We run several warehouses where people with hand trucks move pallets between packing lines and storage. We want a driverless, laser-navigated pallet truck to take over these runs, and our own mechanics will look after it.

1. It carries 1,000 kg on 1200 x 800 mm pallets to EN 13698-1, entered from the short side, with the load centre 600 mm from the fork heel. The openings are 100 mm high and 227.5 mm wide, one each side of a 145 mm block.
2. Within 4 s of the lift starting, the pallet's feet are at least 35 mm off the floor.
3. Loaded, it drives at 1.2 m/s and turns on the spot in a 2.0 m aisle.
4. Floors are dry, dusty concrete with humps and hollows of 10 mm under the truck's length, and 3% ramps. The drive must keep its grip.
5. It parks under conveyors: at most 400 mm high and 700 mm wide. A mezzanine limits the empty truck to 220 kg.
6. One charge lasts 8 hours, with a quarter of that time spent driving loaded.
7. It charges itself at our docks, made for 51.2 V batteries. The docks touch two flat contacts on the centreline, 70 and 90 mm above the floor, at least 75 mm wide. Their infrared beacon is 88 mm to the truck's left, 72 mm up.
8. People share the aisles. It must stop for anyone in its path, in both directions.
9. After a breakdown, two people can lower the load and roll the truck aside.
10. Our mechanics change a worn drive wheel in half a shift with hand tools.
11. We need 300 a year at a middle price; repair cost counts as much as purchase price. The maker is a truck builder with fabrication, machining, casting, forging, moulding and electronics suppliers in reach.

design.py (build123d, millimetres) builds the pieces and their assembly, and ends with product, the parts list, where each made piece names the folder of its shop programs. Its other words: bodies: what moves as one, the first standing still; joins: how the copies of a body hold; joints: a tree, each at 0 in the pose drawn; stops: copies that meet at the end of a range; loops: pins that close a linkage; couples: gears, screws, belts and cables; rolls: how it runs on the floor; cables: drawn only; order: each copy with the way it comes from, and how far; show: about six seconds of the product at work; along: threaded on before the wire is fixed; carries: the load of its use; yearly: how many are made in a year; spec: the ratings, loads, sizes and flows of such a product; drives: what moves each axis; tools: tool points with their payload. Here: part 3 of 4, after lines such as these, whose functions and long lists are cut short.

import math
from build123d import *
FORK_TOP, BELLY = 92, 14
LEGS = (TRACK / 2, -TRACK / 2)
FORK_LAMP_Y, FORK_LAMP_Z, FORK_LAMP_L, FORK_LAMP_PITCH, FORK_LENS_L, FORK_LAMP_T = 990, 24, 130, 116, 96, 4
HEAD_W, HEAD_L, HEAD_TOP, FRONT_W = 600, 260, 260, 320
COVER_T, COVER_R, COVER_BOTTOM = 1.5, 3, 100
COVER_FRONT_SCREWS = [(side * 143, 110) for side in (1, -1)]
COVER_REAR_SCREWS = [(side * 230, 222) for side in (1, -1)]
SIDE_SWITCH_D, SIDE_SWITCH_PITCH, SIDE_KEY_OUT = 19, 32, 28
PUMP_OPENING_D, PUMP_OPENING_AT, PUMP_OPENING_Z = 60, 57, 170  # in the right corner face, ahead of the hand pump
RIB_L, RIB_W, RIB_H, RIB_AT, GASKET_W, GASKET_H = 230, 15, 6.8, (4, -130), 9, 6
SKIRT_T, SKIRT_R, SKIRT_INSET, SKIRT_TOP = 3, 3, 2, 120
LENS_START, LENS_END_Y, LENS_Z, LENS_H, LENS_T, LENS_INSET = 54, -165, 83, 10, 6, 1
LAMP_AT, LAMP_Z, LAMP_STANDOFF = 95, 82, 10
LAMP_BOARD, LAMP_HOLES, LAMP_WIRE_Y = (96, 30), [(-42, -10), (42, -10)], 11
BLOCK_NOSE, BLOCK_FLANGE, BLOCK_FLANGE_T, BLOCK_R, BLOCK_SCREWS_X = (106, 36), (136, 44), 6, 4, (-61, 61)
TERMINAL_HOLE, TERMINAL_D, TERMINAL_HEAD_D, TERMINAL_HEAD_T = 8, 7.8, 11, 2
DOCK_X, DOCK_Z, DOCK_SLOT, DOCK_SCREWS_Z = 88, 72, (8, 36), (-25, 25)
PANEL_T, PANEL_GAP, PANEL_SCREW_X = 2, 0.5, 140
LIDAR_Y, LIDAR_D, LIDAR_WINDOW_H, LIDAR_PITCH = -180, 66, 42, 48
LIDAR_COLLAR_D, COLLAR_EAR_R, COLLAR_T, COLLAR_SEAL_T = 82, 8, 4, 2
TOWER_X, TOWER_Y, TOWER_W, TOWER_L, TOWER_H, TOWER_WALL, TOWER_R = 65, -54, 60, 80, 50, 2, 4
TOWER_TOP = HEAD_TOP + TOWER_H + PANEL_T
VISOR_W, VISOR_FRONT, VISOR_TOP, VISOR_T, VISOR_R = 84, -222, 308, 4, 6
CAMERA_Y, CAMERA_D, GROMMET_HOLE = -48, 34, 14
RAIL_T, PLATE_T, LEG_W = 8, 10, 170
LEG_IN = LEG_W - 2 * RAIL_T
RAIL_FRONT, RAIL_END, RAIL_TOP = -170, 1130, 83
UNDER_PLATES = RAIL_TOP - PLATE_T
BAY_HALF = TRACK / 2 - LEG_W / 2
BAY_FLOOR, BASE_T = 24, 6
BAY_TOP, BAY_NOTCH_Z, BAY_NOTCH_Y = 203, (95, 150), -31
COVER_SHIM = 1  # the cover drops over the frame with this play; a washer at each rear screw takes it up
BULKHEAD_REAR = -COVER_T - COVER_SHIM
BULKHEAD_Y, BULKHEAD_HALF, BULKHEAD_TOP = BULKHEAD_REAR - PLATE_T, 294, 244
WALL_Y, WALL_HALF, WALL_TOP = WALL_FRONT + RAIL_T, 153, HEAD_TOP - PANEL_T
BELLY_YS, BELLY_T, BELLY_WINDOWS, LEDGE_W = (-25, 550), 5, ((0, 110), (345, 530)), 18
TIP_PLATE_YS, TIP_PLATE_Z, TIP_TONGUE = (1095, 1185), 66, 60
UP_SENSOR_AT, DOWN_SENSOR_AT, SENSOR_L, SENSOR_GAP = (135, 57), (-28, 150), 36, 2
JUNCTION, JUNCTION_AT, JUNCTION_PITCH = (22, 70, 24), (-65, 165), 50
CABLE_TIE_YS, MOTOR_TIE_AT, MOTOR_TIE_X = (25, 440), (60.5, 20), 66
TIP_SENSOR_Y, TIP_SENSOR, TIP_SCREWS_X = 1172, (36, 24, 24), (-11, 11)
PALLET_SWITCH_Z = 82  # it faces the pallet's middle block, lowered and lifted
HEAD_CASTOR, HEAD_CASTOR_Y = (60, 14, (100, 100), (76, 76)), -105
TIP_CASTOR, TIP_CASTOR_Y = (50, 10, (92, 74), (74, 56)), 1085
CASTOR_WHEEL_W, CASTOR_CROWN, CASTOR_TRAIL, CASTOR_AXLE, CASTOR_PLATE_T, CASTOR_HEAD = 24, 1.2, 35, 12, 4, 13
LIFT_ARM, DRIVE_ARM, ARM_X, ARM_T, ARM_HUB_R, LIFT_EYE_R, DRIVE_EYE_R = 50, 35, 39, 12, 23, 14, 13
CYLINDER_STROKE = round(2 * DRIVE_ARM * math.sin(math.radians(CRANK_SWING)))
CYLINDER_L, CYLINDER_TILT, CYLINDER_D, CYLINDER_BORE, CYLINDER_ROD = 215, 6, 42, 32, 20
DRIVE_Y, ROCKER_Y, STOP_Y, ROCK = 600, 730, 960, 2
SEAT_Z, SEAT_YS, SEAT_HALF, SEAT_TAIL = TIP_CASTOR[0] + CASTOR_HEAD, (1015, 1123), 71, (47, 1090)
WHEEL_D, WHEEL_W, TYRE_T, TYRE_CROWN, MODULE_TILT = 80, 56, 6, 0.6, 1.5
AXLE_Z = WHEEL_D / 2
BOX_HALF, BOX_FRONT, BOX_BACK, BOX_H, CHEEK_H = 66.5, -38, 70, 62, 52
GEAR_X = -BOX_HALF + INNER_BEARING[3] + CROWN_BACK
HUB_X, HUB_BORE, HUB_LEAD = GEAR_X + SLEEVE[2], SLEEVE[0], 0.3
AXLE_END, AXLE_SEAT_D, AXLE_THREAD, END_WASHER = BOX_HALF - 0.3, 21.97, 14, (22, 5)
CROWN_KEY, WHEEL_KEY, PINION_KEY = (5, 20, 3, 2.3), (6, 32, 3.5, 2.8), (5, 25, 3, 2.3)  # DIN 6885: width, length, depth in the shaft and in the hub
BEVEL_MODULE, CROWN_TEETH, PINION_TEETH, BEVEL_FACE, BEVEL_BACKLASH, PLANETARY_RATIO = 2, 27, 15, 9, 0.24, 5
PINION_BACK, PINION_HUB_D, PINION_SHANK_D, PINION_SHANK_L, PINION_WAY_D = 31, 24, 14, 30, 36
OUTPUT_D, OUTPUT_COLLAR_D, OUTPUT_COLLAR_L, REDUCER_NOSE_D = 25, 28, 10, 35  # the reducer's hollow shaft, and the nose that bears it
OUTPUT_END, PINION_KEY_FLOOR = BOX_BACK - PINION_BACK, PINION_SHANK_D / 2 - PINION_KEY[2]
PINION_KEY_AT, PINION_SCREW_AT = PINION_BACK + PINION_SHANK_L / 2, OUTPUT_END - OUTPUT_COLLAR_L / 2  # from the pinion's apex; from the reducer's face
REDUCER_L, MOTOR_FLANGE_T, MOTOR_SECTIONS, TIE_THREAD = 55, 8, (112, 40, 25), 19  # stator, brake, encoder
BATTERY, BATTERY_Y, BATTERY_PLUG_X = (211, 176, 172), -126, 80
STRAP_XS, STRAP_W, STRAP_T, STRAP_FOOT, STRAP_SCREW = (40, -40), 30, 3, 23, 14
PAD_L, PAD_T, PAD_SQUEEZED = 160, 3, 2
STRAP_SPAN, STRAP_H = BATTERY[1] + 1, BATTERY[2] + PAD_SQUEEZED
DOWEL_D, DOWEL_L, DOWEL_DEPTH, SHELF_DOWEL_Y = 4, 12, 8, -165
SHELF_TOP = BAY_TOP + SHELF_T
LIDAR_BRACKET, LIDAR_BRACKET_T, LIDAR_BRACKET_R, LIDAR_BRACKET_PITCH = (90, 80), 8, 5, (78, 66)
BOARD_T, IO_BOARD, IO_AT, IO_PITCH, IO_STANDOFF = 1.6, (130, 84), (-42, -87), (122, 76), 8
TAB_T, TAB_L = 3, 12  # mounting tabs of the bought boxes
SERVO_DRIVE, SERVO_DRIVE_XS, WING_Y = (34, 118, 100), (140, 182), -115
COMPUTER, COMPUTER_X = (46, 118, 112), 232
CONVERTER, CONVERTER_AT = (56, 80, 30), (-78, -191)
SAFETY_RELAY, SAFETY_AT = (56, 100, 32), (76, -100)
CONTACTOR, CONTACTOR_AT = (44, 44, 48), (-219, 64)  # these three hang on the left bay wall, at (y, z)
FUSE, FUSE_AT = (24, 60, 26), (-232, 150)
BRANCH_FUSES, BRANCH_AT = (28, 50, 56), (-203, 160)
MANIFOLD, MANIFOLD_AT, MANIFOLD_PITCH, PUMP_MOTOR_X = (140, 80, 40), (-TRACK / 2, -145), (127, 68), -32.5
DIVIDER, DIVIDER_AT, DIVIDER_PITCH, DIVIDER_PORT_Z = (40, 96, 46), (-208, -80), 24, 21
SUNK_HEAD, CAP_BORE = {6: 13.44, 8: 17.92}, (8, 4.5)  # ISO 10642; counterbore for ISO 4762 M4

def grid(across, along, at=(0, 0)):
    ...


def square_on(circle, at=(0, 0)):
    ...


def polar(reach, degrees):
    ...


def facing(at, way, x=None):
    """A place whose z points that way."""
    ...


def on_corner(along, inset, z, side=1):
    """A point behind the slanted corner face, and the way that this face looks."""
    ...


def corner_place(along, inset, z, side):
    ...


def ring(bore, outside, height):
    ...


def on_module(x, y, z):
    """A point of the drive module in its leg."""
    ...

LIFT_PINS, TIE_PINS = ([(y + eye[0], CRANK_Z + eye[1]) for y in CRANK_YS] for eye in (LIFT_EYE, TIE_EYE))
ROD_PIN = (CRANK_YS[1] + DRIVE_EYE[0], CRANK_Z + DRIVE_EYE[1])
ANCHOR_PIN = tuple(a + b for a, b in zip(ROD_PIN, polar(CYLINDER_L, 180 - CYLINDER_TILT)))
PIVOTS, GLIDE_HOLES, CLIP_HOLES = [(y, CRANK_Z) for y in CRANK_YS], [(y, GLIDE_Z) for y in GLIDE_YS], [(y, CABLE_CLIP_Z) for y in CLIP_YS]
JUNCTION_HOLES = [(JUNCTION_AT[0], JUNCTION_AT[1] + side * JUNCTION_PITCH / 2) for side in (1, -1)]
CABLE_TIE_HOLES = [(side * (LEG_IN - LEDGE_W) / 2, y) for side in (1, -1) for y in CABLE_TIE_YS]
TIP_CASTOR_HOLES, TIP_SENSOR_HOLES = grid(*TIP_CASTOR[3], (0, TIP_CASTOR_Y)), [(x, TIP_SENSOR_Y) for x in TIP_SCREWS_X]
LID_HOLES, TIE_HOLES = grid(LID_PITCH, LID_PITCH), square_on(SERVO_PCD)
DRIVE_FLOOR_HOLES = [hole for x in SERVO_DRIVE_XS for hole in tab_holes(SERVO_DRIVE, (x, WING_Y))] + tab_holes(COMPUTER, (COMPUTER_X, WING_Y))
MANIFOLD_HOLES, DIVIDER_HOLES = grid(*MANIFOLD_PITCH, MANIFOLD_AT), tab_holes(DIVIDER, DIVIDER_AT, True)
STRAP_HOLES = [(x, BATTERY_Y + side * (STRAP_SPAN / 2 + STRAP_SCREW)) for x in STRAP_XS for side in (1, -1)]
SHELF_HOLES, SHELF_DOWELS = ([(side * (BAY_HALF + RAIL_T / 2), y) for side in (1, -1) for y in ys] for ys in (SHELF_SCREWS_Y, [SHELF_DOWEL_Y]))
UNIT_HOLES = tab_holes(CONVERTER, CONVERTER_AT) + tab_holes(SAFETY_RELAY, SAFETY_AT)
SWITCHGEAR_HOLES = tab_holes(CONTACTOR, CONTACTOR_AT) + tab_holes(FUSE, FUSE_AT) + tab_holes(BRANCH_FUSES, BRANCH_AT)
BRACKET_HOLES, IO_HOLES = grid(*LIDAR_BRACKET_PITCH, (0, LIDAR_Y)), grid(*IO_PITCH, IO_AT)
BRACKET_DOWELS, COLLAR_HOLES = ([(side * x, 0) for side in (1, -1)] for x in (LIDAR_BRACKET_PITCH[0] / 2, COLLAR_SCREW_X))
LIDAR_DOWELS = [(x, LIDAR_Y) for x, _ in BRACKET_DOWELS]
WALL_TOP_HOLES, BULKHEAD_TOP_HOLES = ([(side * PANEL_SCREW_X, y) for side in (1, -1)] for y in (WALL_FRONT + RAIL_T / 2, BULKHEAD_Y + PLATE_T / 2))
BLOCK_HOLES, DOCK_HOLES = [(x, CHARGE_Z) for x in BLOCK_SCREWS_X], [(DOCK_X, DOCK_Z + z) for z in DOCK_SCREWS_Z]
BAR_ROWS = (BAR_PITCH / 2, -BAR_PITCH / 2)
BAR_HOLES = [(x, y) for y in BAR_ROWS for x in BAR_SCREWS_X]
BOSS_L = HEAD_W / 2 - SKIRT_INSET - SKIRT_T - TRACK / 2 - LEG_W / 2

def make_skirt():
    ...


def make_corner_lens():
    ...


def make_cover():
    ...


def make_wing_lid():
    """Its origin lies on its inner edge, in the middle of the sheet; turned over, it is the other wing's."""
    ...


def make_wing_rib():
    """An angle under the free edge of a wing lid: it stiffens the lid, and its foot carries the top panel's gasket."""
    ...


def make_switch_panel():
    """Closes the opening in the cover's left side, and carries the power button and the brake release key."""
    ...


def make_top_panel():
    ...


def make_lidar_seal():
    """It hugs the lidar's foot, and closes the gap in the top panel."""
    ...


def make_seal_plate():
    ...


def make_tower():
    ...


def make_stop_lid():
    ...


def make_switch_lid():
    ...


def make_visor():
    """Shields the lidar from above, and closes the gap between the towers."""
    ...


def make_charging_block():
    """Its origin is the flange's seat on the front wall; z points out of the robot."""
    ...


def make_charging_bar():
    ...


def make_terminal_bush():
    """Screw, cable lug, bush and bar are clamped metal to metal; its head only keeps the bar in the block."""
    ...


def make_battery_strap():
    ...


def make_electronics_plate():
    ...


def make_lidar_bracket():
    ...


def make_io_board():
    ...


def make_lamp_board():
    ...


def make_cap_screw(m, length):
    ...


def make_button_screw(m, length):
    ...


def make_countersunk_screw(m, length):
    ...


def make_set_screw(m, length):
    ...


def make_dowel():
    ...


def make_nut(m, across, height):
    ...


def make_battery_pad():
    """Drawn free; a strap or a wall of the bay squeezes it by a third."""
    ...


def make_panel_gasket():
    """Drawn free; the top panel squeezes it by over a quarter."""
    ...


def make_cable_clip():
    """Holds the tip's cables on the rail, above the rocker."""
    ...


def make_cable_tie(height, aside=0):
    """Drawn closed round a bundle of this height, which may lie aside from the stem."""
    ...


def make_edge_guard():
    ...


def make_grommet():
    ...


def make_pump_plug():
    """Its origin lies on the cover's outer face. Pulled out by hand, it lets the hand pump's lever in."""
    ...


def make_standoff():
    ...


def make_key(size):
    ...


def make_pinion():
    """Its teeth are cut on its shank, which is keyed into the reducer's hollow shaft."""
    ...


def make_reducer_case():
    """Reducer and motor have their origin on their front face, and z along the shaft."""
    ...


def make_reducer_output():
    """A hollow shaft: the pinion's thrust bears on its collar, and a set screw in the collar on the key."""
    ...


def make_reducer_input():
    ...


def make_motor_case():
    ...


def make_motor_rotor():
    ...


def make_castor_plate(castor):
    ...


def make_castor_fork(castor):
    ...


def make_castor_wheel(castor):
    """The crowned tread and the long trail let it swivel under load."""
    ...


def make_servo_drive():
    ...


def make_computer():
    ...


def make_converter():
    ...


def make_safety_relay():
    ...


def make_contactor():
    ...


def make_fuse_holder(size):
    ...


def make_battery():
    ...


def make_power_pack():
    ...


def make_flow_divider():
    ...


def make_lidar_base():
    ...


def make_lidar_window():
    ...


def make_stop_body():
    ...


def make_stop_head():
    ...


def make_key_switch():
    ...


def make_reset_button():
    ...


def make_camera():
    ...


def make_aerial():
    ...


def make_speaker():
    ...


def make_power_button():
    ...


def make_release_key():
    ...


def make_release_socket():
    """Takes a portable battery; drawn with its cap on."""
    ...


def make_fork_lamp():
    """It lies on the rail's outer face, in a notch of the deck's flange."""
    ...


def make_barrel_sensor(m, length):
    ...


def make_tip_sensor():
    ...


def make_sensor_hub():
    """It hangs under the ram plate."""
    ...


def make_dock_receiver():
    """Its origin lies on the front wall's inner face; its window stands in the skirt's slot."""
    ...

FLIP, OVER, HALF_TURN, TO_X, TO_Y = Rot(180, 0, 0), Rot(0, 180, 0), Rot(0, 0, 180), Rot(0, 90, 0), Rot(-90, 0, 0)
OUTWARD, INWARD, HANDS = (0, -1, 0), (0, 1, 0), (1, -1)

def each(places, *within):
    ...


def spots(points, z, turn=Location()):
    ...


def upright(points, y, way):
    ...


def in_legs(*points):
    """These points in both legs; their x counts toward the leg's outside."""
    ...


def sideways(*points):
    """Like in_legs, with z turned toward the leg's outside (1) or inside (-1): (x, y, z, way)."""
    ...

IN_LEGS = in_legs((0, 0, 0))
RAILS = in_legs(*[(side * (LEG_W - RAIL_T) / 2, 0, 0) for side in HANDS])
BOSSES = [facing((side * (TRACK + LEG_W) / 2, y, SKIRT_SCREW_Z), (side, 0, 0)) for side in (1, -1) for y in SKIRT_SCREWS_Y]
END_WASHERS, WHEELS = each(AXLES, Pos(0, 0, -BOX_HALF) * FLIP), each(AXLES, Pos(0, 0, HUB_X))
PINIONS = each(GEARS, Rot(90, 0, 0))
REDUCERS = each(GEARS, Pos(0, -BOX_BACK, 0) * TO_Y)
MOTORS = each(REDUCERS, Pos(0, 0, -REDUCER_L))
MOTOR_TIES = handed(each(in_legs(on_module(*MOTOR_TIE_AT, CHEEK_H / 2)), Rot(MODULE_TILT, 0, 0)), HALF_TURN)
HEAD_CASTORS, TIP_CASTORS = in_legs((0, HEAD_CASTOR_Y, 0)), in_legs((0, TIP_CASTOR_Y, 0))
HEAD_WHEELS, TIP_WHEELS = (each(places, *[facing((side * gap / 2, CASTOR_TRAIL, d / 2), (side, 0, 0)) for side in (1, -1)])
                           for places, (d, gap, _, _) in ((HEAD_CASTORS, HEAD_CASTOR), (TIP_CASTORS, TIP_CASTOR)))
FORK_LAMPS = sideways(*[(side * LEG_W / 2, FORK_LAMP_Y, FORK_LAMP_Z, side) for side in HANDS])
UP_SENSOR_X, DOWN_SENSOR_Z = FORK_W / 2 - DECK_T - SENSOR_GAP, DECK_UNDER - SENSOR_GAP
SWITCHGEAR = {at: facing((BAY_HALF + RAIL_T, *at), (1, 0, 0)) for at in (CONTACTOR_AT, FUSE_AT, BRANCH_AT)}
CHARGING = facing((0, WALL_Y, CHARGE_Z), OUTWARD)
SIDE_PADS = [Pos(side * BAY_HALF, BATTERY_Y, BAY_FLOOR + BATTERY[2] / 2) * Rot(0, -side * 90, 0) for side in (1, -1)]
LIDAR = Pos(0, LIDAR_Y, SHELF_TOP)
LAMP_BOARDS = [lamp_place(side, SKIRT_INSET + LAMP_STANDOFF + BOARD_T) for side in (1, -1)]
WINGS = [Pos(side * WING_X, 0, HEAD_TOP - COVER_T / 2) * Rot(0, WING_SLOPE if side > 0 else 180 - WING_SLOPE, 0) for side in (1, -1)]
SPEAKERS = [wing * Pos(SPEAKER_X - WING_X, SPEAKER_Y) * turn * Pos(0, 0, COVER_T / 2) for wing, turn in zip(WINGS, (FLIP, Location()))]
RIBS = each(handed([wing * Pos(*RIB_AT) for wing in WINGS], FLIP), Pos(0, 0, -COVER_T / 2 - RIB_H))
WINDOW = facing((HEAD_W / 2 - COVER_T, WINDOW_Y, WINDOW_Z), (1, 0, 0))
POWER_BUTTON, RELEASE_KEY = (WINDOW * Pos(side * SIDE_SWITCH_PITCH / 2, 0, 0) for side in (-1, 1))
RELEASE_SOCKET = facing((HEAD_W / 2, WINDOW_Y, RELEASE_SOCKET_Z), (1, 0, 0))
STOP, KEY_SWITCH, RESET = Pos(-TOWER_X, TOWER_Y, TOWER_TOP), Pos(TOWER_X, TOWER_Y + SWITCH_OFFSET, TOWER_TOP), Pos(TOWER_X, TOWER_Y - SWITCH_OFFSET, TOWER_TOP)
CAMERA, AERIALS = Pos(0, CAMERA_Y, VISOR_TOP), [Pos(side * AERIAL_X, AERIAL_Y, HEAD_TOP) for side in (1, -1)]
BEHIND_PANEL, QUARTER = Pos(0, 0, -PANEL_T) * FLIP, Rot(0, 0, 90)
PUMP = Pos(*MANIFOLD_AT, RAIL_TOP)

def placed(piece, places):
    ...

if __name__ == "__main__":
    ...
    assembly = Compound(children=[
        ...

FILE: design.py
        *placed(make_countersunk_screw(6, 16), each(END_WASHERS, Pos(0, 0, END_WASHER[1]))),  # Axle screw
        *placed(make_pinion(), PINIONS),  # Bevel pinion
        *placed(make_key(PINION_KEY), each(PINIONS, Pos(PINION_KEY_FLOOR, 0, PINION_KEY_AT) * TO_X)),  # Pinion key
        *placed(make_set_screw(4, 4), each(REDUCERS, facing((PINION_KEY_FLOOR + PINION_KEY[0] + 4, 0, PINION_SCREW_AT), (1, 0, 0)))),  # Pinion screw
        *placed(make_reducer_case(), REDUCERS),  # Reducer case
        *placed(make_reducer_output(), REDUCERS),  # Reducer output
        *placed(make_reducer_input(), REDUCERS),  # Reducer input
        *placed(make_motor_case(), MOTORS),  # Drive motor
        *placed(make_motor_rotor(), MOTORS),  # Motor rotor
        *placed(make_cap_screw(5, 80), each(MOTORS, *spots(TIE_HOLES, -MOTOR_FLANGE_T, FLIP))),  # Motor screw
        *placed(make_cable_tie(11.5, MOTOR_TIE_X - MOTOR_TIE_AT[0]), MOTOR_TIES),  # Motor cable tie

        *placed(make_castor_plate(HEAD_CASTOR), HEAD_CASTORS),  # Castor plate
        *placed(make_castor_fork(HEAD_CASTOR), HEAD_CASTORS),  # Castor fork
        *placed(make_castor_wheel(HEAD_CASTOR), HEAD_WHEELS),  # Castor wheel
        *placed(make_castor_plate(TIP_CASTOR), TIP_CASTORS),  # Tip castor plate
        *placed(make_castor_fork(TIP_CASTOR), TIP_CASTORS),  # Tip castor fork
        *placed(make_castor_wheel(TIP_CASTOR), TIP_WHEELS),  # Tip castor wheel

        *placed(make_button_screw(8, 12), each(IN_LEGS, *spots(grid(*HEAD_CASTOR[3], (0, HEAD_CASTOR_Y)), UNDER_PLATES - CASTOR_PLATE_T, FLIP), *spots(TIP_CASTOR_HOLES, SEAT_Z - CASTOR_PLATE_T, FLIP))),  # Castor screw

        *placed(make_fork_lamp(), FORK_LAMPS),  # Fork lamp
        *placed(make_button_screw(4, 10), each(FORK_LAMPS, *[Pos(side * FORK_LAMP_PITCH / 2, 0, FORK_LAMP_T) for side in (1, -1)])),  # Fork lamp screw
        *placed(make_barrel_sensor(8, SENSOR_L), sideways((UP_SENSOR_X, *UP_SENSOR_AT, 1)) + in_legs((*DOWN_SENSOR_AT, DOWN_SENSOR_Z))),  # Lift sensor
        *placed(make_nut(8, 13, 4), sideways((LEG_IN / 2, *UP_SENSOR_AT, -1)) + each(in_legs((*DOWN_SENSOR_AT, UNDER_PLATES)), FLIP)),  # Lift sensor nut
        *placed(make_cable_clip(), sideways(*[(-LEG_IN / 2, y, z, 1) for y, z in CLIP_HOLES])),  # Cable clip
        *placed(make_cable_tie(19), each(IN_LEGS, *spots(CABLE_TIE_HOLES, BELLY + BELLY_T))),  # Cable tie
        *placed(make_edge_guard(), each(RAILS[1::2], Pos(0, BAY_NOTCH_Y, sum(BAY_NOTCH_Z) / 2))),  # Edge guard
        *placed(make_tip_sensor(), in_legs((0, TIP_SENSOR_Y, TIP_PLATE_Z))),  # Tip sensor
        *placed(make_button_screw(4, 16), each(IN_LEGS, *spots(TIP_SENSOR_HOLES, TIP_PLATE_Z + RAIL_T))),  # Tip sensor screw
        *placed(make_sensor_hub(), in_legs((*JUNCTION_AT, UNDER_PLATES))),  # Sensor junction
        *placed(make_button_screw(4, 20), in_legs(*[(x, y, RAIL_TOP) for x, y in JUNCTION_HOLES])),  # Junction screw

        PUMP * make_power_pack(),  # Power pack-1
        *placed(make_cap_screw(5, 50), spots(MANIFOLD_HOLES, RAIL_TOP + MANIFOLD[2])),  # Pump screw
        Pos(*DIVIDER_AT, RAIL_TOP) * QUARTER * make_flow_divider(),  # Flow divider-1
        *placed(make_servo_drive(), [Pos(x, WING_Y, RAIL_TOP) for x in SERVO_DRIVE_XS]),  # Servo drive
        Pos(COMPUTER_X, WING_Y, RAIL_TOP) * make_computer(),  # Computer-1
        *placed(make_cap_screw(4, 10), spots(DRIVE_FLOOR_HOLES + DIVIDER_HOLES, RAIL_TOP + TAB_T)),  # Floor screw
        CHARGING * make_charging_block(),  # Charging block-1
        *placed(make_charging_bar(), [CHARGING * Pos(0, y, 0) for y in BAR_ROWS]),  # Charging bar
        *placed(make_terminal_bush(), each([CHARGING], *spots(BAR_HOLES, -BLOCK_FLANGE_T, FLIP))),  # Terminal bush
        *placed(make_cap_screw(4, 14), each([CHARGING], *spots(BAR_HOLES, -BLOCK_FLANGE_T - TERMINAL_HEAD_T, FLIP))),  # Terminal screw
        facing((DOCK_X, WALL_Y, DOCK_Z), OUTWARD) * make_dock_receiver(),  # Dock receiver-1
        *placed(make_cap_screw(4, 12), upright(BLOCK_HOLES + DOCK_HOLES, WALL_Y + BLOCK_FLANGE_T, INWARD)),  # Wall screw
        facing((0, -0.5, PALLET_SWITCH_Z), INWARD) * make_barrel_sensor(12, 20),  # Pallet sensor-1
        facing((0, BULKHEAD_Y, PALLET_SWITCH_Z), OUTWARD) * make_nut(12, 15, 2.5),  # Pallet sensor nut-1
        Pos(0, BATTERY_Y, BAY_FLOOR) * make_battery(),  # Battery-1
        *placed(make_battery_pad(), [Pos(x, BATTERY_Y, BAY_FLOOR + STRAP_H - PAD_T) for x in STRAP_XS] + SIDE_PADS),  # Battery pad
        *placed(make_battery_strap(), [Pos(x, BATTERY_Y, BAY_FLOOR) for x in STRAP_XS]),  # Battery strap
        *placed(make_cap_screw(5, 12), spots(STRAP_HOLES, BAY_FLOOR + STRAP_T)),  # Strap screw

        Pos(0, 0, BAY_TOP) * make_electronics_plate(),  # Electronics plate-1
        *placed(make_cap_screw(4, 14), spots(SHELF_HOLES, SHELF_TOP) + spots(BRACKET_HOLES, SHELF_TOP + LIDAR_BRACKET_T)),  # Plate screw
        Pos(*CONVERTER_AT, SHELF_TOP) * make_converter(),  # Converter-1
        Pos(*SAFETY_AT, SHELF_TOP) * make_safety_relay(),  # Safety relay-1
        SWITCHGEAR[CONTACTOR_AT] * make_contactor(),  # Contactor-1
        SWITCHGEAR[FUSE_AT] * make_fuse_holder(FUSE),  # Main fuse-1
        SWITCHGEAR[BRANCH_AT] * make_fuse_holder(BRANCH_FUSES),  # Branch fuses-1
        *placed(make_cap_screw(4, 8), spots(UNIT_HOLES, SHELF_TOP + TAB_T) + [facing((BAY_HALF + RAIL_T + TAB_T, y, z), (1, 0, 0)) for y, z in SWITCHGEAR_HOLES]),  # Unit screw
        *placed(make_dowel(), spots(SHELF_DOWELS, SHELF_TOP - DOWEL_L) + spots(LIDAR_DOWELS, BAY_TOP)),  # Dowel
        *placed(make_standoff(), spots(IO_HOLES, SHELF_TOP)),  # Board standoff
        Pos(*IO_AT, SHELF_TOP + IO_STANDOFF) * make_io_board(),  # IO board-1
        *placed(make_button_screw(3, 6), spots(IO_HOLES, SHELF_TOP + IO_STANDOFF + BOARD_T)),  # Board screw
        LIDAR * make_lidar_bracket(),  # Lidar bracket-1
        LIDAR * Pos(0, 0, LIDAR_BRACKET_T) * make_lidar_base(),  # Lidar base-1
        Pos(0, LIDAR_Y, HEAD_TOP) * make_lidar_window(),  # Lidar window-1
        *placed(make_cap_screw(4, 10), each([LIDAR], *spots(square_on(LIDAR_PITCH), CAP_BORE[1], FLIP))),  # Lidar screw

        Location() * make_skirt(),  # Skirt-1
        *placed(make_button_screw(6, 12), each(BOSSES, Pos(0, 0, BOSS_L + SKIRT_T))),  # Skirt screw
        *placed(make_corner_lens(), [Pos(0, 0, LENS_Z), Pos(0, 0, LENS_Z + LENS_H) * Rot(0, 180, 0)]),  # Corner lens
        *placed(ring(3, 4.2, LAMP_STANDOFF), each(LAMP_BOARDS, *spots(LAMP_HOLES, BOARD_T + LAMP_STANDOFF, FLIP))),  # Lamp standoff
        *placed(make_lamp_board(), LAMP_BOARDS),  # Lamp board
        *placed(make_button_screw(3, 6), each(LAMP_BOARDS, *spots(LAMP_HOLES, 0, FLIP))),  # Lamp screw
        Location() * make_cover(),  # Cover-1
        *placed(make_wing_lid(), WINGS),  # Wing lid
        *placed(make_wing_rib(), RIBS),  # Wing rib
        *placed(make_speaker(), SPEAKERS),  # Speaker
        *placed(make_panel_gasket(), each(RIBS, Pos(GASKET_W / 2 - RIB_W, 0, COVER_T))),  # Panel gasket
        WINDOW * make_switch_panel(),  # Switch panel-1
        POWER_BUTTON * make_power_button(),  # Power button-1
        RELEASE_KEY * make_release_key(),  # Brake release key-1
        RELEASE_SOCKET * make_release_socket(),  # Release socket-1
        *placed(make_nut(SIDE_SWITCH_D, 22, 3), each([POWER_BUTTON, RELEASE_KEY], BEHIND_PANEL) + each([RELEASE_SOCKET], Pos(0, 0, -COVER_T) * FLIP)),  # Side switch nut
        corner_place(PUMP_OPENING_AT, 0, PUMP_OPENING_Z, -1) * make_pump_plug(),  # Pump plug-1
        *placed(ring(5.3, 10, COVER_SHIM), upright(COVER_REAR_SCREWS, BULKHEAD_REAR, INWARD)),  # Rear washer
        *placed(make_button_screw(5, 12), upright(COVER_FRONT_SCREWS, -HEAD_L, OUTWARD)),  # Front screw
        *placed(make_button_screw(5, 10), upright(COVER_REAR_SCREWS, 0, INWARD)),  # Rear screw

        Pos(0, 0, WALL_TOP) * make_top_panel(),  # Top panel-1
        *placed(make_button_screw(4, 10), spots(WALL_TOP_HOLES + BULKHEAD_TOP_HOLES, HEAD_TOP)),  # Panel screw
        Pos(0, LIDAR_Y, WALL_TOP - COLLAR_SEAL_T) * make_lidar_seal(),  # Lidar seal-1
        Pos(0, LIDAR_Y, WALL_TOP - COLLAR_SEAL_T - COLLAR_T) * make_seal_plate(),  # Seal plate-1
        *placed(make_button_screw(4, 10), [Pos(x, LIDAR_Y, HEAD_TOP) for x, _ in COLLAR_HOLES]),  # Seal screw
        *placed(make_tower(), [Pos(side * TOWER_X, TOWER_Y, HEAD_TOP) for side in (1, -1)]),  # Tower
        Pos(TOWER_X, TOWER_Y, TOWER_TOP - PANEL_T) * make_switch_lid(),  # Switch lid-1
        Pos(-TOWER_X, TOWER_Y, TOWER_TOP - PANEL_T) * make_stop_lid(),  # Stop lid-1
        Location() * make_visor(),  # Visor-1
        STOP * make_stop_body(),  # Stop button body-1
        STOP * Pos(0, 0, 11) * make_stop_head(),  # Stop button head-1
        KEY_SWITCH * make_key_switch(),  # Key switch-1
        *placed(make_nut(22, 26, 4), each([STOP, KEY_SWITCH], BEHIND_PANEL)),  # Switch nut
        RESET * make_reset_button(),  # Reset button-1
        RESET * BEHIND_PANEL * make_nut(16, 19, 2.5),  # Reset nut-1
        CAMERA * make_camera(),  # Camera-1
        CAMERA * Pos(0, 0, -VISOR_T) * FLIP * make_nut(12, 15, 2.5),  # Camera nut-1
        Pos(0, CAMERA_Y, HEAD_TOP - PANEL_T / 2) * make_grommet(),  # Grommet-1
        *placed(make_aerial(), AERIALS),  # Aerial
        *placed(make_nut(6, 10, 3), each(AERIALS, BEHIND_PANEL)),  # Aerial nut
    ])


def n(name, *numbers):
    return [f"{name}-{k}" for k in numbers]


def run(name, count, k=0):
    """The k-th set of so many copies."""
    return n(name, *range(k * count + 1, (k + 1) * count + 1))


def made(name, material, finish):
    return {name: {"folder": name.lower().replace(" ", "_"), "material": material, "finish": finish}}


def bought(name, what, material, finish, grams, *threads):
    return {name: {"bought": what, "material": material, "finish": finish, "grams": grams, **({"threads": list(threads)} if threads else {})}}


def thread(male, d, pitch, z0, z1, at=(0, 0)):
    return {"male": male, "d": d, "pitch": pitch, "from": [*at, z0], "to": [*at, z1]}


def put(copies, way, travel):
    return {"put": [copies] if isinstance(copies, str) else copies, "from": list(way), "travel": travel}


def first(copy):
    return {"put": [copy]}


def along(copies, *path):
    return {"put": [copies] if isinstance(copies, str) else copies, "path": [list(move) for move in path]}


def group(name, *steps):
    return {"group": name, "steps": list(steps)}


def cable(d, finish, *corners, end="frame", riding=2):
    """A cable along these corners, bent at a little over three diameters; so many of its last corners ride on the body at its end."""
    points, through = [Vector(c) for c in corners], []
    ways = [(b - a).normalized() for a, b in zip(points, points[1:])]
    spot = lambda body, p, way: through.append([body, [round(v, 1) for v in p], [round(v, 3) for v in way]])
    spot("frame", points[0], ways[0])
    for k, (a, b) in enumerate(zip(ways, ways[1:]), 1):
        lead = 3.1 * d * math.tan(math.radians(a.get_angle(b)) / 2)
        body = end if k >= len(points) - riding else "frame"
        if (points[k] - a * lead - Vector(*through[-1][1])).length > 2:
            spot(body, points[k] - a * lead, a)
        if k < len(ways) - 1 or (points[-1] - points[k]).length > lead + 2:
            spot(body, points[k] + b * lead, b)
    spot(end, points[-1], ways[-1])
    return {"d": d, "finish": finish, "through": through}


SIDES = ("left", "right")
ABOVE, BELOW, LEFT, RIGHT, AHEAD, BEHIND = (0, 0, 1), (0, 0, -1), (1, 0, 0), (-1, 0, 0), (0, -1, 0), (0, 1, 0)
BLACK, WHITE, DARK = "#15171b paint", "#f1f1ec paint", "#3d3f44 paint"
S355, S235, DC01, C45, ALUMINIUM = "structural steel S355", "mild steel S235", "steel DC01", "steel C45", "aluminium 6061-T6"
MOTOR = "servo motor 48 V 750 W 2.39 N m, 3000 rpm rated, 3500 top, 60 flange, with 24 V spring brake and encoder"
REDUCER = "planetary reducer 5:1, 60 flange, 40 N m, keyed hollow output 14"
CASTOR = "low twin-wheel swivel castor 60 x 73, crowned polyurethane, trail 35, 300 kg, sealed ball race"
SMALL_CASTOR = "low twin-wheel swivel castor 50 x 63, crowned polyurethane, trail 35, 250 kg, sealed ball race"
POWER_PACK = "hydraulic power pack 48 V 400 W, 1.35 l/min, relief 160 bar, with 24 V reversing valve that rests at lowering, and lever hand pump 1 cm3 a stroke"
CYLINDER = "double-acting hydraulic cylinder 32/20 x 35, 200 bar, fork ends for 16 pins, counterbalance valve in its base"
LIDAR_UNIT, STOP_UNIT = "navigation and safety lidar 24 V 4 W, PL d, two OSSD outputs, Ethernet", "emergency stop button 22 mm, 36 mm head, twist release, 2 NC"
GEAR_RATIO = CROWN_TEETH / PINION_TEETH
# 500 kg on a deck need 100 bar. The pump holds 120 at the cylinder; the forces are net of a twentieth for the seals.
PUMP_BAR, RELIEF_BAR, PISTON_SPEED = 120, 160, 14
PISTON_AREA = math.pi * CYLINDER_BORE**2 / 4
RATED_PUSH, PEAK_PUSH = (round(0.95 * PISTON_AREA * bar / 10, -2) for bar in (PUMP_BAR, RELIEF_BAR))
COMPOSITE = "mild steel strip with sintered bronze and PTFE lining"

PIECES = {}
for entry in [
    *[made(name, S355, BLACK) for name in ("Base plate", "Leg rail", "Pivot boss", "Ram plate", "Ram lug", "Tie plate", "Belly plate", "Tip plate", "Drive floor", "Pump floor",
                                           "Bulkhead", "Front wall", "Bay wall", "Root gusset")],
    made("Skirt boss", S235, BLACK), made("Deck", S355, DARK), made("Deck nose", S355, DARK), made("Skirt", S235, BLACK),
    *[made(name, S355, DARK) for name in ("Saddle", "Saddle lug", "Crank tube", "Lift arm", "Bell arm", "Tie arm", "Tie bar", "Left rocker arm", "Right rocker arm", "Castor seat")],
    made("Pivot shaft", "alloy steel 42CrMo4", "chrome"), made("Trunnion", "stainless steel 303", "stainless steel"),
    made("Gear housing", ALUMINIUM, "aluminium"), made("Gear lid", "aluminium 5052-H32", "aluminium"), made("Axle", "alloy steel 42CrMo4", "steel"),
    made("End washer", C45, "zinc steel"), made("Wheel hub", C45, "blackened steel"), made("Tyre", "TPU", "#b5481f plastic"),
    made("Charging block", "acetal (POM)", "black plastic"), made("Charging bar", "brass C360", "brass"), made("Terminal bush", "brass C360", "brass"),
    made("Battery strap", S235, "zinc steel"), made("Electronics plate", ALUMINIUM, "aluminium"), made("Lidar bracket", ALUMINIUM, "aluminium"),
    made("IO board", "FR4", "green plastic"), made("Lamp board", "FR4", "white plastic"),
    made("Corner lens", "acrylic", "#3f62ff plastic"), made("Switch panel", DC01, BLACK), made("Lidar seal", "rubber EPDM", "black rubber"), made("Seal plate", S235, "zinc steel"),
    made("Cover", DC01, WHITE), made("Wing lid", DC01, WHITE), made("Wing rib", DC01, WHITE), made("Top panel", DC01, DARK), made("Visor", S355, DARK),
    made("Tower", S235, BLACK), made("Switch lid", DC01, BLACK), made("Stop lid", DC01, BLACK),

    # Every screw in the legs goes in with medium thread locker.
    *[{name: {"bought": size}} for names, size in (
        (["Motor screw"], "ISO4762 M5x80"), (["Pump screw"], "ISO4762 M5x50"), (["Strap screw"], "ISO4762 M5x12"),
        (["Unit screw"], "ISO4762 M4x8"), (["Floor screw", "Lidar screw"], "ISO4762 M4x10"), (["Trunnion screw", "Wall screw"], "ISO4762 M4x12"),
        (["Plate screw", "Terminal screw"], "ISO4762 M4x14"), (["Castor screw"], "ISO7380 M8x12"), (["Lid screw"], "ISO7380 M3x8"), (["Fork lamp screw", "Seal screw"], "ISO7380 M4x10"),
        (["Tip sensor screw"], "ISO7380 M4x16"), (["Junction screw"], "ISO7380 M4x20"), (["Board screw", "Lamp screw"], "ISO7380 M3x6"), (["Front screw"], "ISO7380 M5x12"),
        (["Rear screw"], "ISO7380 M5x10"), (["Rear washer"], "ISO7089 M5"), (["Axle screw"], "ISO10642 M6x16"), (["Rocker screw"], "ISO10642 M8x20"),
        (["Pinion screw"], "ISO4026 M4x4"), (["Stop screw"], "ISO4026 M4x16"), (["Shaft screw"], "ISO4026 M6x8"), (["Dowel"], "ISO2338 4x12"),
        (["Lift sensor nut"], "ISO4035 M8x1"), (["Aerial nut"], "ISO4035 M6"), (["Lamp standoff"], "STANDOFF M3x10"),
        (["Bearing inner ring", "Bearing outer ring"], "BEARING 6003"), (["Wheel bearing inner ring", "Wheel bearing outer ring"], "BEARING 6004")) for name in names],
    *[{name: {"bought": size, "finish": "blackened steel"}} for name, size in (("Deck screw", "ISO10642 M6x16"), ("Skirt screw", "ISO7380 M6x12"), ("Panel screw", "ISO7380 M4x10"))],
    bought("Board standoff", "brass board spacer M3 x 8, male and female", "brass", "brass", 1.8, thread(True, 3, 0.5, 0, -6), thread(False, 3, 0.5, 8, 2)),
    bought("Battery pad", "self-adhesive foam tape 30 x 3, 160 long", "foam", "black rubber", 2),
    bought("Panel gasket", "self-adhesive closed-cell foam tape 9 x 6, 230 long", "foam", "black rubber", 2),
    bought("Cable clip", "push-in cable clip for 5 to 8 mm, ribbed stem for a 5 hole", "PA6", "black plastic", 0.6),
    *[bought(name, "push-in cable tie, ribbed stem for a 5 hole", "PA6", "black plastic", 0.6) for name in ("Cable tie", "Motor cable tie")],
    bought("Deck glide", "push-in glide button 12 x 2, ribbed stem for a 5 hole", "PA6", "black plastic", 0.4),
    bought("Edge guard", "clip-on rubber edge trim for 8 mm plate, 47 long", "rubber", "black rubber", 2),
    bought("Grommet", "rubber grommet for a 14 hole in 2 mm sheet, bore 10", "rubber", "black rubber", 1),
    bought("Pump plug", "rubber blanking plug for a 60 hole in 1.5 mm sheet", "rubber", "black rubber", 21),
    bought("Axle key", "parallel key DIN6885 A 5 x 5 x 20, steel C45", C45, "bright steel", 3.7),
    bought("Wheel key", "parallel key DIN6885 A 6 x 6 x 32, steel C45", C45, "bright steel", 8.7),
    bought("Pinion key", "parallel key DIN6885 A 5 x 5 x 25, steel C45", C45, "bright steel", 4.7),
    bought("Seal sleeve", "needle bearing inner ring IR 22 x 28 x 30, hardened and ground", "bearing steel 100Cr6", "bright steel", 55),
    bought("Lip seal", "rotary shaft seal 28 x 40 x 7, type A, nbr", "rubber NBR", "black rubber", 9.9),
    bought("Link pin", "headed pin 16 f7 with circlip groove, grip 30, hardened and ground", C45, "zinc steel", 60),
    bought("Pin circlip", "shaft circlip DIN 471 16 x 1, groove 15.2 x 1.1", "spring steel", "blackened spring steel", 0.76),
    bought("Link bush", "wrapped composite bush 16 x 18 x 12", COMPOSITE, "tin-plated steel", 5),
    bought("Pivot bush", "flanged composite bush 16 x 18 x 17, flange 24", COMPOSITE, "tin-plated steel", 8.3),
    bought("Rocker bush", "flanged plain bush 30 x 34 x 9, flange 42, plastic", "PA6-GF30", "dark grey plastic", 4),
    bought("Lift cylinder", CYLINDER, "steel", "black paint", 1150), bought("Lift rod", CYLINDER, "steel", "chrome", 470),
    bought("Crown gear", "bevel gear module 2, 27 teeth, case-hardened and lapped", "case-hardening steel 16MnCr5", "blackened steel", 130),
    bought("Bevel pinion", "bevel gear module 2, 15 teeth, cut on a shank 14 x 30, case-hardened and lapped", "case-hardening steel 16MnCr5", "blackened steel", 77),
    bought("Reducer case", REDUCER, "steel", "steel", 850),
    bought("Reducer output", REDUCER, "steel", "steel", 250,
           {"male": False, "d": 4, "pitch": 0.7, "from": [OUTPUT_COLLAR_D / 2, 0, PINION_SCREW_AT], "to": [PINION_SHANK_D / 2 + PINION_KEY[3], 0, PINION_SCREW_AT]}),
    bought("Reducer input", REDUCER, "steel", "steel", 70),
    bought("Drive motor", MOTOR, "aluminium", "black paint", 2200), bought("Motor rotor", MOTOR, "steel", "steel", 650),
    bought("Castor plate", CASTOR, "steel", "zinc steel", 390), bought("Castor fork", CASTOR, "steel", "zinc steel", 420), bought("Castor wheel", CASTOR, "polyurethane on steel", "#b5481f plastic", 290),
    bought("Tip castor plate", SMALL_CASTOR, "steel", "zinc steel", 300), bought("Tip castor fork", SMALL_CASTOR, "steel", "zinc steel", 330),
    bought("Tip castor wheel", SMALL_CASTOR, "polyurethane on steel", "#b5481f plastic", 200),
    bought("Power pack", POWER_PACK, "aluminium", "aluminium", 4900),
    bought("Flow divider", "two-section gear flow divider, 2 x 0.45 cm3, 200 bar, with phasing valves and a tee for the return lines", "steel", "steel", 1400),
    bought("Battery", "lithium iron phosphate battery 51.2 V 30 Ah, with protection board, thermistors, service plug and a fused, switched charge port", "steel", "#2f5fa8 paint", 15000),
    bought("Servo drive", "servo drive 48 V, 20 A rated, 60 A peak, CAN, safe torque off, brake output", "aluminium", "black paint", 550),
    bought("Computer", "fanless navigation computer 24 V 25 W, with inertial unit, radio, CAN and audio", "aluminium", "aluminium", 1000),
    bought("Converter", "DC/DC converter 48 V to 24 V 150 W, fused, with enable input", "aluminium", "aluminium", 260),
    bought("Safety relay", "programmable two-channel safety relay 24 V, PL e, with OSSD inputs and four safe outputs", "PA6", "yellow plastic", 240),
    bought("Contactor", "two-pole DC contactor 80 V 100 A, coil 24 V", "PBT-GF30 V0", "black plastic", 190),
    bought("Main fuse", "slow fuse 60 A 80 V and control fuse 5 A in a covered holder", "PBT-GF30 V0", "black plastic", 60),
    bought("Branch fuses", "covered fuse block 80 V with minus bar, slow fuses 30 A, 30 A and 20 A", "PBT-GF30 V0", "black plastic", 130),
    bought("Lidar base", LIDAR_UNIT, "aluminium", "black paint", 240, *[thread(False, 4, 0.7, 0, 9, at) for at in square_on(LIDAR_PITCH)]),
    bought("Lidar window", LIDAR_UNIT, "PC", "#8a1626 plastic", 90),
    bought("Stop button body", STOP_UNIT, "PA6", "yellow plastic", 40, thread(True, 22, 1.5, 0, -14)), bought("Stop button head", STOP_UNIT, "PA6", "#d8321e plastic", 12),
    bought("Key switch", "compact one-piece key switch 22 mm, 24 V 3 A", "PA6", "black plastic", 55, thread(True, 22, 1.5, 0, -14)),
    bought("Switch nut", "hex lock nut M22x1.5", "PA6", "grey plastic", 3, thread(False, 22, 1.5, 0, 4)),
    bought("Reset button", "short metal reset button 16 mm, 24 V 2 A", "stainless steel 304", "blackened steel", 16, thread(True, 16, 1, 0, -14)),
    bought("Reset nut", "hex lock nut M16x1, 19 across flats, 2.5 high", "brass", "nickel", 2, thread(False, 16, 1, 0, 2.5)),
    bought("Camera", "ball camera 5 V 1 W, USB, stud M12x1", "ABS", "black plastic", 45, thread(True, 12, 1, 0, -10)),
    *[bought(name, "hex lock nut M12x1, 15 across flats, 2.5 high", "brass", "nickel", 1.7, thread(False, 12, 1, 0, 2.5)) for name in ("Camera nut", "Pallet sensor nut")],
    bought("Aerial", "whip aerial 2.4 and 5 GHz, stud M6", "TPE", "black plastic", 9, thread(True, 6, 1, 0, -10)),
    bought("Speaker", "small waterproof loudspeaker 57 x 14, 4 ohm, 1 W", "steel", "blackened steel", 38),
    bought("Power button", "lit push button 19 mm, 24 V 2 A, blue", "PC", "#9db8ff plastic", 18, thread(True, SIDE_SWITCH_D, 1, 0, -14)),
    bought("Brake release key", "key switch 19 mm, 24 V 3 A, 1 NO and 1 NC", "zinc", "blackened steel", 35, thread(True, SIDE_SWITCH_D, 1, 0, -14)),
    bought("Release socket", "two-pole panel socket 19 mm, 24 V 5 A, keyed against wrong polarity, with cap", "PA6", "black plastic", 12, thread(True, SIDE_SWITCH_D, 1, 0, -14)),
    bought("Side switch nut", "hex lock nut M19x1, 22 across flats, 3 high", "brass", "nickel", 3, thread(False, SIDE_SWITCH_D, 1, 0, 3)),
    bought("Fork lamp", "sealed blue LED marker lamp 24 V 1.5 W", "PC", "#3f62ff plastic", 20),
    bought("Lift sensor", "inductive proximity sensor M8x1, 24 V, range 3 mm", "stainless steel 303", "stainless steel", 12, thread(True, 8, 1, 0, -SENSOR_L)),
    bought("Pallet sensor", "diffuse photoelectric sensor M12x1, 24 V", "brass", "nickel", 14, thread(True, 12, 1, 0, -20)),
    bought("Tip sensor", "safety laser range sensor 24 V, 2 m, PL d, two OSSD outputs and a warning output", "ABS", "black plastic", 40, *[thread(False, 4, 0.7, 0, -12, (x, 0)) for x in TIP_SCREWS_X]),
    bought("Sensor junction", "sensor junction box, six M8 sockets, 24 V", "PBT-GF30", "yellow plastic", 60,
           *[thread(False, 4, 0.7, 0, -12, (0, side * JUNCTION_PITCH / 2)) for side in (1, -1)]),
    bought("Dock receiver", "infrared docking receiver 24 V", "PC", "#0a0a0c plastic", 20),
]:
    PIECES.update(entry)
PIECES["Pin circlip"]["flexible"] = True
PIECES["Bulkhead"]["threads"] = [{"male": False, "d": 12, "pitch": 1, "from": [0, 0, PALLET_SWITCH_Z], "to": [0, -PLATE_T, PALLET_SWITCH_Z]}]

BODIES, JOINTS, LOOPS, JOINS, COUPLES, STOPS, DRIVES, ROLLING = {"frame": ["Base plate-1"]}, [], [], [], [], [], [], []
FRAME_ORDER, LEG_ORDER = [first("Base plate-1")], []
ALONG_MOTOR = Vector(0, *polar(1, MODULE_TILT))


def joint(name, kind, on, copies, at, axis, **more):
    BODIES[name] = copies
    JOINTS.append({"name": name, "type": kind, "on": on, "moves": name, "at": list(at), "axis": list(axis), **more})


def join(how, copy, *others):
    JOINS.extend([copy, other, how] for other in others)

for k, (side, x, hand) in enumerate(zip(SIDES, LEGS, HANDS)):
    one, two, four, some = (lambda name: f"{name}-{k + 1}"), (lambda name: run(name, 2, k)), (lambda name: run(name, 4, k)), (lambda name, count: run(name, count, k))
    lift, barrel, deck, tie, rocker, wheel, pinion, rotor = (f"{side} {word}" for word in ("lift", "barrel", "deck", "tie", "suspension", "drive", "pinion", "rotor"))
    cranks, (outer, inner), out = [f"{side} {word} crank" for word in ("front", "rear")], two("Leg rail"), Vector(hand, 0, 0)
    at, under, over = (lambda dx, y, z: (x + hand * dx, y, z)), (0, 0, -60), (0, 0, 70)

    # Frame: MAG fillet welds. The ram box is welded first, and its lug is reamed before the rails shut it in.
    floor, bosses = ("Drive floor-1", "Pump floor-1")[k], four("Pivot boss")
    cross = [one("Ram plate"), one("Belly plate"), one("Tie plate"), one("Tip plate"), floor]
    join("weld", inner, *cross, *bosses[2:], "Base plate-1", "Bulkhead-1", one("Bay wall"))
    join("weld", outer, *cross, *bosses[:2], "Bulkhead-1", one("Root gusset"), *two("Skirt boss"))
    join("weld", one("Ram lug"), one("Ram plate"), one("Belly plate"))
    join("weld", one("Bay wall"), "Bulkhead-1", "Front wall-1", "Base plate-1")
    join("weld", "Bulkhead-1", one("Root gusset"))
    FRAME_ORDER += [group(f"{side} outer rail", first(outer), put(bosses[:2], -out, 10), put(two("Skirt boss"), out, 30)),
                    group(f"{side} ram box", first(one("Belly plate")), put(one("Ram lug"), ABOVE, 20), put(one("Ram plate"), ABOVE, 20)),
                    group(f"{side} leg", first(inner), put(f"@{side} ram box", out, 40), put(cross[2:] + bosses[2:], out, 40), put(f"@{side} outer rail", out, 40)), put(f"@{side} leg", out, 60)]

    # Sensors and cable holders
    join("press", inner, *some("Cable clip", 3))
    join("press", one("Belly plate"), *four("Cable tie"))
    join("clamp", one("Edge guard"), one("Bay wall"))
    LEG_ORDER += [along(one("Sensor junction"), (0, -45, 0), out * 30, (0, -50, 0), over), put(two("Junction screw"), ABOVE, 25),
                  put(one("Lift sensor"), out, 40), along(one("Lift sensor nut"), -out * 32, (0, -45, 0), over),
                  put(f"Lift sensor-{k + 3}", ABOVE, 40), along(f"Lift sensor nut-{k + 3}", (0, 0, -26), (0, -60, 0), over),
                  *[along(four("Cable tie")[2 * j: 2 * j + 2], (0, 0, 5), (-way * 30, 0, 0), over) for j, way in enumerate(HANDS)],
                  along(some("Cable clip", 3), out * 8, over), put(one("Edge guard"), BEHIND, 10)]

    # Lift: the cylinder turns the rear crank, the tie bar turns the front one with it, and the deck stays level
    pins, clips, bushes, lugs, lift_arms, shafts = some("Link pin", 8), some("Pin circlip", 8), some("Link bush", 8), some("Saddle lug", 8), some("Lift arm", 3), some("Pivot shaft", 3)
    arms = [lift_arms[:2], [lift_arms[2], one("Bell arm")]]
    joint(barrel, "hinge", "frame", [one("Lift cylinder"), pins[7], clips[7]], at(-ARM_X, *ANCHOR_PIN), LEFT)
    joint(lift, "slide", barrel, [one("Lift rod"), pins[6], clips[6]], at(-ARM_X, *ROD_PIN), (0, *polar(1, -CYLINDER_TILT)), range=[0, CYLINDER_STROKE])
    for j, (crank, tube, saddle) in enumerate(zip(cranks, two("Crank tube"), two("Saddle"))):
        fork, seats = four("Tie arm")[2 * j: 2 * j + 2], [*zip(arms[j], bushes[2 * j:]), *[(one("Bell arm"), bushes[6])] * j]
        joint(crank, "hinge", "frame", [tube, *arms[j], *fork, *[bush for _, bush in seats], pins[4 + j], clips[4 + j], shafts[j], two("Shaft screw")[j]], at(0, *PIVOTS[j]), LEFT)
        join("weld", tube, *arms[j], *fork)
        join("weld", saddle, *lugs[4 * j: 4 * j + 4])
        JOINS.extend([arm, bush, "press"] for arm, bush in seats)
        LEG_ORDER += [group(f"{crank} saddle", first(saddle), put(lugs[4 * j: 4 * j + 4], BELOW, 20)), group(
            crank, first(tube), put([fork[0], arms[j][0]], out, 70), put([fork[1], arms[j][1]], -out, 70), put([bush for _, bush in seats], out, 14), put(f"@{crank} saddle", ABOVE, 60),
            *[step for pin, clip, way in zip(pins[2 * j:], clips[2 * j:], (-out, out)) for step in (along(pin, way * 35, under), put(clip, -way, 20))],
            *[put([one("Lift cylinder"), one("Lift rod")], AHEAD, 40), put(pins[6], -out, 40), along(clips[6], out * 4, under)] * j)]
    joint(deck, "hinge", cranks[1], [one("Deck"), one("Deck nose"), *four("Deck screw"), *two("Saddle"), *lugs, *pins[:4], *clips[:4]], at(0, *LIFT_PINS[1]), LEFT)
    joint(tie, "hinge", cranks[1], [one("Tie bar"), *bushes[4:6]], at(0, *TIE_PINS[1]), LEFT)
    LOOPS += [{"between": pair, "at": list(point), "axis": list(LEFT)} for pair, point in (
        ([lift, cranks[1]], at(-ARM_X, *ROD_PIN)), ([tie, cranks[0]], at(0, *TIE_PINS[0])), ([deck, cranks[0]], at(0, *LIFT_PINS[0])))]
    STOPS += [{"joint": lift, "at": end, "between": [one("Lift rod"), one("Lift cylinder")]} for end in (0, CYLINDER_STROKE)]
    DRIVES.append({"joint": lift, "by": [one("Lift cylinder"), one("Lift rod")], "rated": RATED_PUSH, "peak": PEAK_PUSH, "speed": PISTON_SPEED, "brake": True})
    join("weld", one("Deck"), one("Deck nose"))
    join("press", one("Ram lug"), bushes[7])
    join("press", one("Tie bar"), *bushes[4:6])
    for j, (rail, way) in enumerate(((outer, out), (inner, -out))):
        pivot_bushes, glides = four("Pivot bush")[2 * j: 2 * j + 2], four("Deck glide")[2 * j: 2 * j + 2]
        JOINS.extend([boss, bush, "press"] for boss, bush in zip(bosses[2 * j:], pivot_bushes))
        join("press", rail, two("Rocker bush")[j], *glides)
        LEG_ORDER += [along(pivot_bushes, -way * 20, over), along(two("Rocker bush")[j], -way * 10, under), put(glides, way, 10)]
    LEG_ORDER += [along(bushes[7], out * 14, (0, 60, 0), over), put(f"@{cranks[0]}", ABOVE, 80), along(f"@{cranks[1]}", (0, 40, 0), (0, 0, 80)),
                  put(shafts[:2], out, 175), put(two("Shaft screw"), ABOVE, 20),
                  along(pins[7], out * 52, (0, 40, 0), over), along(clips[7], -out * 11, (0, 40, 0), over),
                  group(f"{tie} bar", first(one("Tie bar")), put(bushes[4:6], out, 14)), along(f"@{tie} bar", (0, 0, 0.8), (0, 545, 0), under),
                  along(pins[4:6], out * 36, under), along(clips[4:6], -out * 3.3, under)]

    # Rocker: the drive wheel takes 59% of the laden weight, and follows a floor that lies 12 mm above or below the castors' line
    cheeks, trunnions = [one("Left rocker arm"), one("Right rocker arm")][::hand], two("Trunnion")
    joint(rocker, "hinge", "frame", [*cheeks, one("Castor seat"), *some("Rocker screw", 6), *trunnions, *some("Trunnion screw", 6), one("Gear housing"), one("Gear lid"), *four("Lid screw"),
                                     one("Bearing outer ring"), one("Wheel bearing outer ring"), one("Lip seal"), one("Reducer case"), one("Drive motor"), *four("Motor screw"),
                                     one("Motor cable tie"), one("Tip castor plate"), *some("Castor screw", 8)[4:]], at(0, ROCKER_Y, AXLE_Z), LEFT, range=[-ROCK, ROCK])
    STOPS += [{"joint": rocker, "at": end, "between": [cheeks[0], shafts[2]]} for end in (-ROCK, ROCK)]
    join("weld", one("Castor seat"), *cheeks)

    # Drive module
    joint(wheel, "hinge", rocker, [one(name) for name in ("Axle", "Crown gear", "Axle key", "Wheel key", "Bearing inner ring", "Wheel bearing inner ring", "Seal sleeve", "Wheel hub", "Tyre",
                                                         "End washer", "Axle screw")], at(HUB_X + WHEEL_W / 2, DRIVE_Y, AXLE_Z), LEFT)
    joint(pinion, "hinge", rocker, [one("Reducer output"), one("Bevel pinion"), one("Pinion key"), one("Pinion screw")], at(*on_module(GEAR_X, BOX_BACK, 0)), ALONG_MOTOR)
    joint(rotor, "hinge", rocker, [one("Motor rotor"), one("Reducer input")], at(*on_module(GEAR_X, BOX_BACK + REDUCER_L, 0)), ALONG_MOTOR)
    COUPLES += [{"follows": pinion, "drive": wheel, "ratio": hand * GEAR_RATIO, "between": [one("Bevel pinion"), one("Crown gear")]},
                {"follows": rotor, "drive": pinion, "ratio": PLANETARY_RATIO, "between": [one("Reducer input"), one("Reducer output")], "unit": True}]
    DRIVES.append({"joint": wheel, "by": [one("Drive motor"), one("Motor rotor")], "rated": 20, "peak": 50, "speed": round(math.degrees(1500 / AXLE_Z)), "brake": True})
    ROLLING.append([wheel, one("Tyre")])
    join("overmould", one("Tyre"), one("Wheel hub"))
    join("press", one("Gear housing"), one("Lip seal"), one("Motor cable tie"))
    join("press", one("Axle"), one("Bearing inner ring"), one("Wheel bearing inner ring"))  # the journals are ground to k5, and drawn at their nominal size
    key_way = Vector(0, *polar(hand, MODULE_TILT - 90))
    LEG_ORDER += [
        group(f"{side} wheel", first(one("Wheel hub")), put(one("Tyre"), out, 65)),
        group(f"{side} axle", first(one("Axle")), put([one("Axle key"), one("Wheel key")], key_way, 10)),
        group(pinion, first(one("Bevel pinion")), put(one("Pinion key"), -out, 10)),
        group(f"{side} reducer", {"put": [one("Reducer case"), one("Reducer output"), one("Reducer input")]}, put(f"@{pinion}", -ALONG_MOTOR, 40), put(one("Pinion screw"), -out, 10)),
        group(f"{side} module", first(one("Gear housing")), along(one("Crown gear"), out * 4, ALONG_MOTOR * -70), put(one("Lip seal"), out, 85), put(one("Seal sleeve"), out, 105),
              put(f"@{side} wheel", -ALONG_MOTOR, 85), put(f"@{side} axle", out, 135),
              put([one("Wheel bearing inner ring"), one("Wheel bearing outer ring")], out, 15), put([one("Bearing inner ring"), one("Bearing outer ring")], -out, 15),
              put(f"@{side} reducer", ALONG_MOTOR, 60), put([one("Drive motor"), one("Motor rotor")], ALONG_MOTOR, 30), put(four("Motor screw"), ALONG_MOTOR, 270),
              put(one("Gear lid"), -ALONG_MOTOR, 10), put(four("Lid screw"), -ALONG_MOTOR, 12))]

    # Castors
    for place, name, on, y, (d, gap, _, _) in (("head", "Castor", "frame", HEAD_CASTOR_Y, HEAD_CASTOR), ("tip", "Tip castor", rocker, TIP_CASTOR_Y, TIP_CASTOR)):
        swivel = f"{side} {place} swivel"
        joint(swivel, "hinge", on, [one(f"{name} fork")], (x, y, d + CASTOR_HEAD - 6), ABOVE)
        for copy, word, dx in zip(two(f"{name} wheel"), "ab", (1, -1)):
            joint(f"{side} {place} wheel {word}", "hinge", swivel, [copy], (x + dx * (gap + CASTOR_WHEEL_W) / 2, y + CASTOR_TRAIL, d / 2), LEFT)
            ROLLING.append([f"{side} {place} wheel {word}", copy])
    head_castor, tip_castor = ([one(f"{name} plate"), one(f"{name} fork"), *two(f"{name} wheel")] for name in ("Castor", "Tip castor"))
    LEG_ORDER += [
        put(head_castor, BELOW, 80), put(some("Castor screw", 8)[:4], BELOW, 70),
        group(f"{side} rocker", first(one("Castor seat")), put(cheeks, BELOW, 20), put(f"@{side} module", BELOW, 80), put(some("Rocker screw", 6)[:3], out, 25), put(some("Rocker screw", 6)[3:], -out, 25),
              put(one("End washer"), -out, 15), put(one("Axle screw"), -out, 20), put(one("Motor cable tie"), -key_way * hand, 10),
              put(tip_castor, BELOW, 70), put(some("Castor screw", 8)[4:], BELOW, 70)),
        put(f"@{side} rocker", BELOW, 90), put(shafts[2], out, 175), put(two("Stop screw"), BELOW, 20)]

    # Trunnions and lamps
    for j, way in enumerate((out, -out)):
        LEG_ORDER += [put([trunnions[j], two("Fork lamp")[j]], way, 20), put(some("Trunnion screw", 6)[3 * j: 3 * j + 3] + four("Fork lamp screw")[2 * j: 2 * j + 2], way, 20)]

FRAME_ORDER += [put("Bulkhead-1", ABOVE, 80), put(run("Bay wall", 2), ABOVE, 200), put(run("Root gusset", 2), ABOVE, 170), put("Front wall-1", AHEAD, 30)]
join("weld", "Base plate-1", "Bulkhead-1", "Front wall-1")
join("weld", "Cover-1", *run("Wing lid", 2))  # TIG, ground flush
join("weld", "Wing lid-1", "Wing rib-1")
join("weld", "Wing lid-2", "Wing rib-2")
join("weld", "Top panel-1", *run("Tower", 2), "Visor-1")
join("weld", "Tower-1", "Switch lid-1", "Visor-1")
join("weld", "Tower-2", "Stop lid-1", "Visor-1")
join("press", "Skirt-1", *run("Lamp standoff", 4))  # self-clinching
for seat, pad in zip(run("Battery strap", 2) + run("Bay wall", 2), run("Battery pad", 4)):
    join("glue", seat, pad)
join("glue", "Skirt-1", *run("Corner lens", 2))
join("glue", "Switch panel-1", "Cover-1")
for rib, gasket in zip(run("Wing rib", 2), run("Panel gasket", 2)):
    join("glue", rib, gasket)
for j, seat in enumerate([*run("Bay wall", 2), *2 * ["Electronics plate-1"]], 1):
    join("press", seat, f"Dowel-{j}")
join("glue", "Wing lid-1", "Speaker-1")
join("glue", "Wing lid-2", "Speaker-2")

CORNER_WAYS = [Vector(on_corner(0, 0, 0, side)[1]) for side in (1, -1)]
ORDER = [
    *FRAME_ORDER, *LEG_ORDER,
    put(run("Tip sensor", 2), BELOW, 30), put(run("Tip sensor screw", 4), ABOVE, 20),
    *[step for k in (1, 2) for step in (group(f"deck {k}", first(f"Deck-{k}"), put(f"Deck nose-{k}", BEHIND, 70)), put(f"@deck {k}", ABOVE, 85))],
    put(run("Deck screw", 8), ABOVE, 20),

    group("charging contacts", first("Charging block-1"), put(run("Charging bar", 2), AHEAD, 15), put(run("Terminal bush", 4), BEHIND, 10), put(run("Terminal screw", 4), BEHIND, 15)),
    put("@charging contacts", BEHIND, 20), put("Dock receiver-1", BEHIND, 15), put(run("Wall screw", 4), BEHIND, 15),
    put("Pallet sensor-1", BEHIND, 25), put("Pallet sensor nut-1", AHEAD, 15),
    put(["Flow divider-1", "Computer-1", *run("Servo drive", 2)], ABOVE, 180), put(run("Floor screw", 8), ABOVE, 140),
    put("Power pack-1", ABOVE, 180), put(run("Pump screw", 4), ABOVE, 140),
    along("Battery pad-3", (-10, 0, 0), (0, 0, 160)), along("Battery pad-4", (10, 0, 0), (0, 0, 160)), put("Battery-1", ABOVE, 240),
    *[step for k in (1, 2) for step in (group(f"strap {k}", first(f"Battery strap-{k}"), put(f"Battery pad-{k}", BELOW, 180)), put(f"@strap {k}", ABOVE, 240))],
    put(run("Strap screw", 4), ABOVE, 240),
    group("lidar", first("Lidar bracket-1"), put(["Lidar base-1", "Lidar window-1"], ABOVE, 10), put(run("Lidar screw", 4), BELOW, 20)),
    put(["Contactor-1", "Main fuse-1", "Branch fuses-1"], LEFT, 80), put(run("Unit screw", 10)[4:], LEFT, 80),
    put(run("Dowel", 2), ABOVE, 60), put("Electronics plate-1", ABOVE, 60), put(["Converter-1", "Safety relay-1", *run("Dowel", 2, 1), *run("Board standoff", 4)], ABOVE, 60),
    put("@lidar", ABOVE, 60), put(run("Plate screw", 8) + run("Unit screw", 4), ABOVE, 60), put("IO board-1", ABOVE, 50), put(run("Board screw", 4), ABOVE, 50),

    group("skirt", first("Skirt-1"), *[step for k, way in enumerate(CORNER_WAYS) for step in (
        put(run("Lamp standoff", 2, k), way, 15), put(f"Corner lens-{k + 1}", way, 25), put(f"Lamp board-{k + 1}", -way, 10), put(run("Lamp screw", 2, k), -way, 10))]),
    put("@skirt", AHEAD, 270), put(n("Skirt screw", 1, 2), LEFT, 15), put(n("Skirt screw", 3, 4), RIGHT, 15),
    group("cover", first("Cover-1"), put(run("Wing lid", 2), ABOVE, 20), put(run("Wing rib", 2), BELOW, 160), put(run("Panel gasket", 2), ABOVE, 15), put(run("Speaker", 2), BELOW, 160),
          put("Switch panel-1", RIGHT, 15), put(["Power button-1", "Brake release key-1", "Release socket-1"], LEFT, 35), put(run("Side switch nut", 3), RIGHT, 35),
          put("Pump plug-1", CORNER_WAYS[1], 10)),
    put("@cover", ABOVE, 210), put(run("Rear washer", 2), BELOW, 35), put(run("Front screw", 2), AHEAD, 15), put(run("Rear screw", 2), BEHIND, 15),
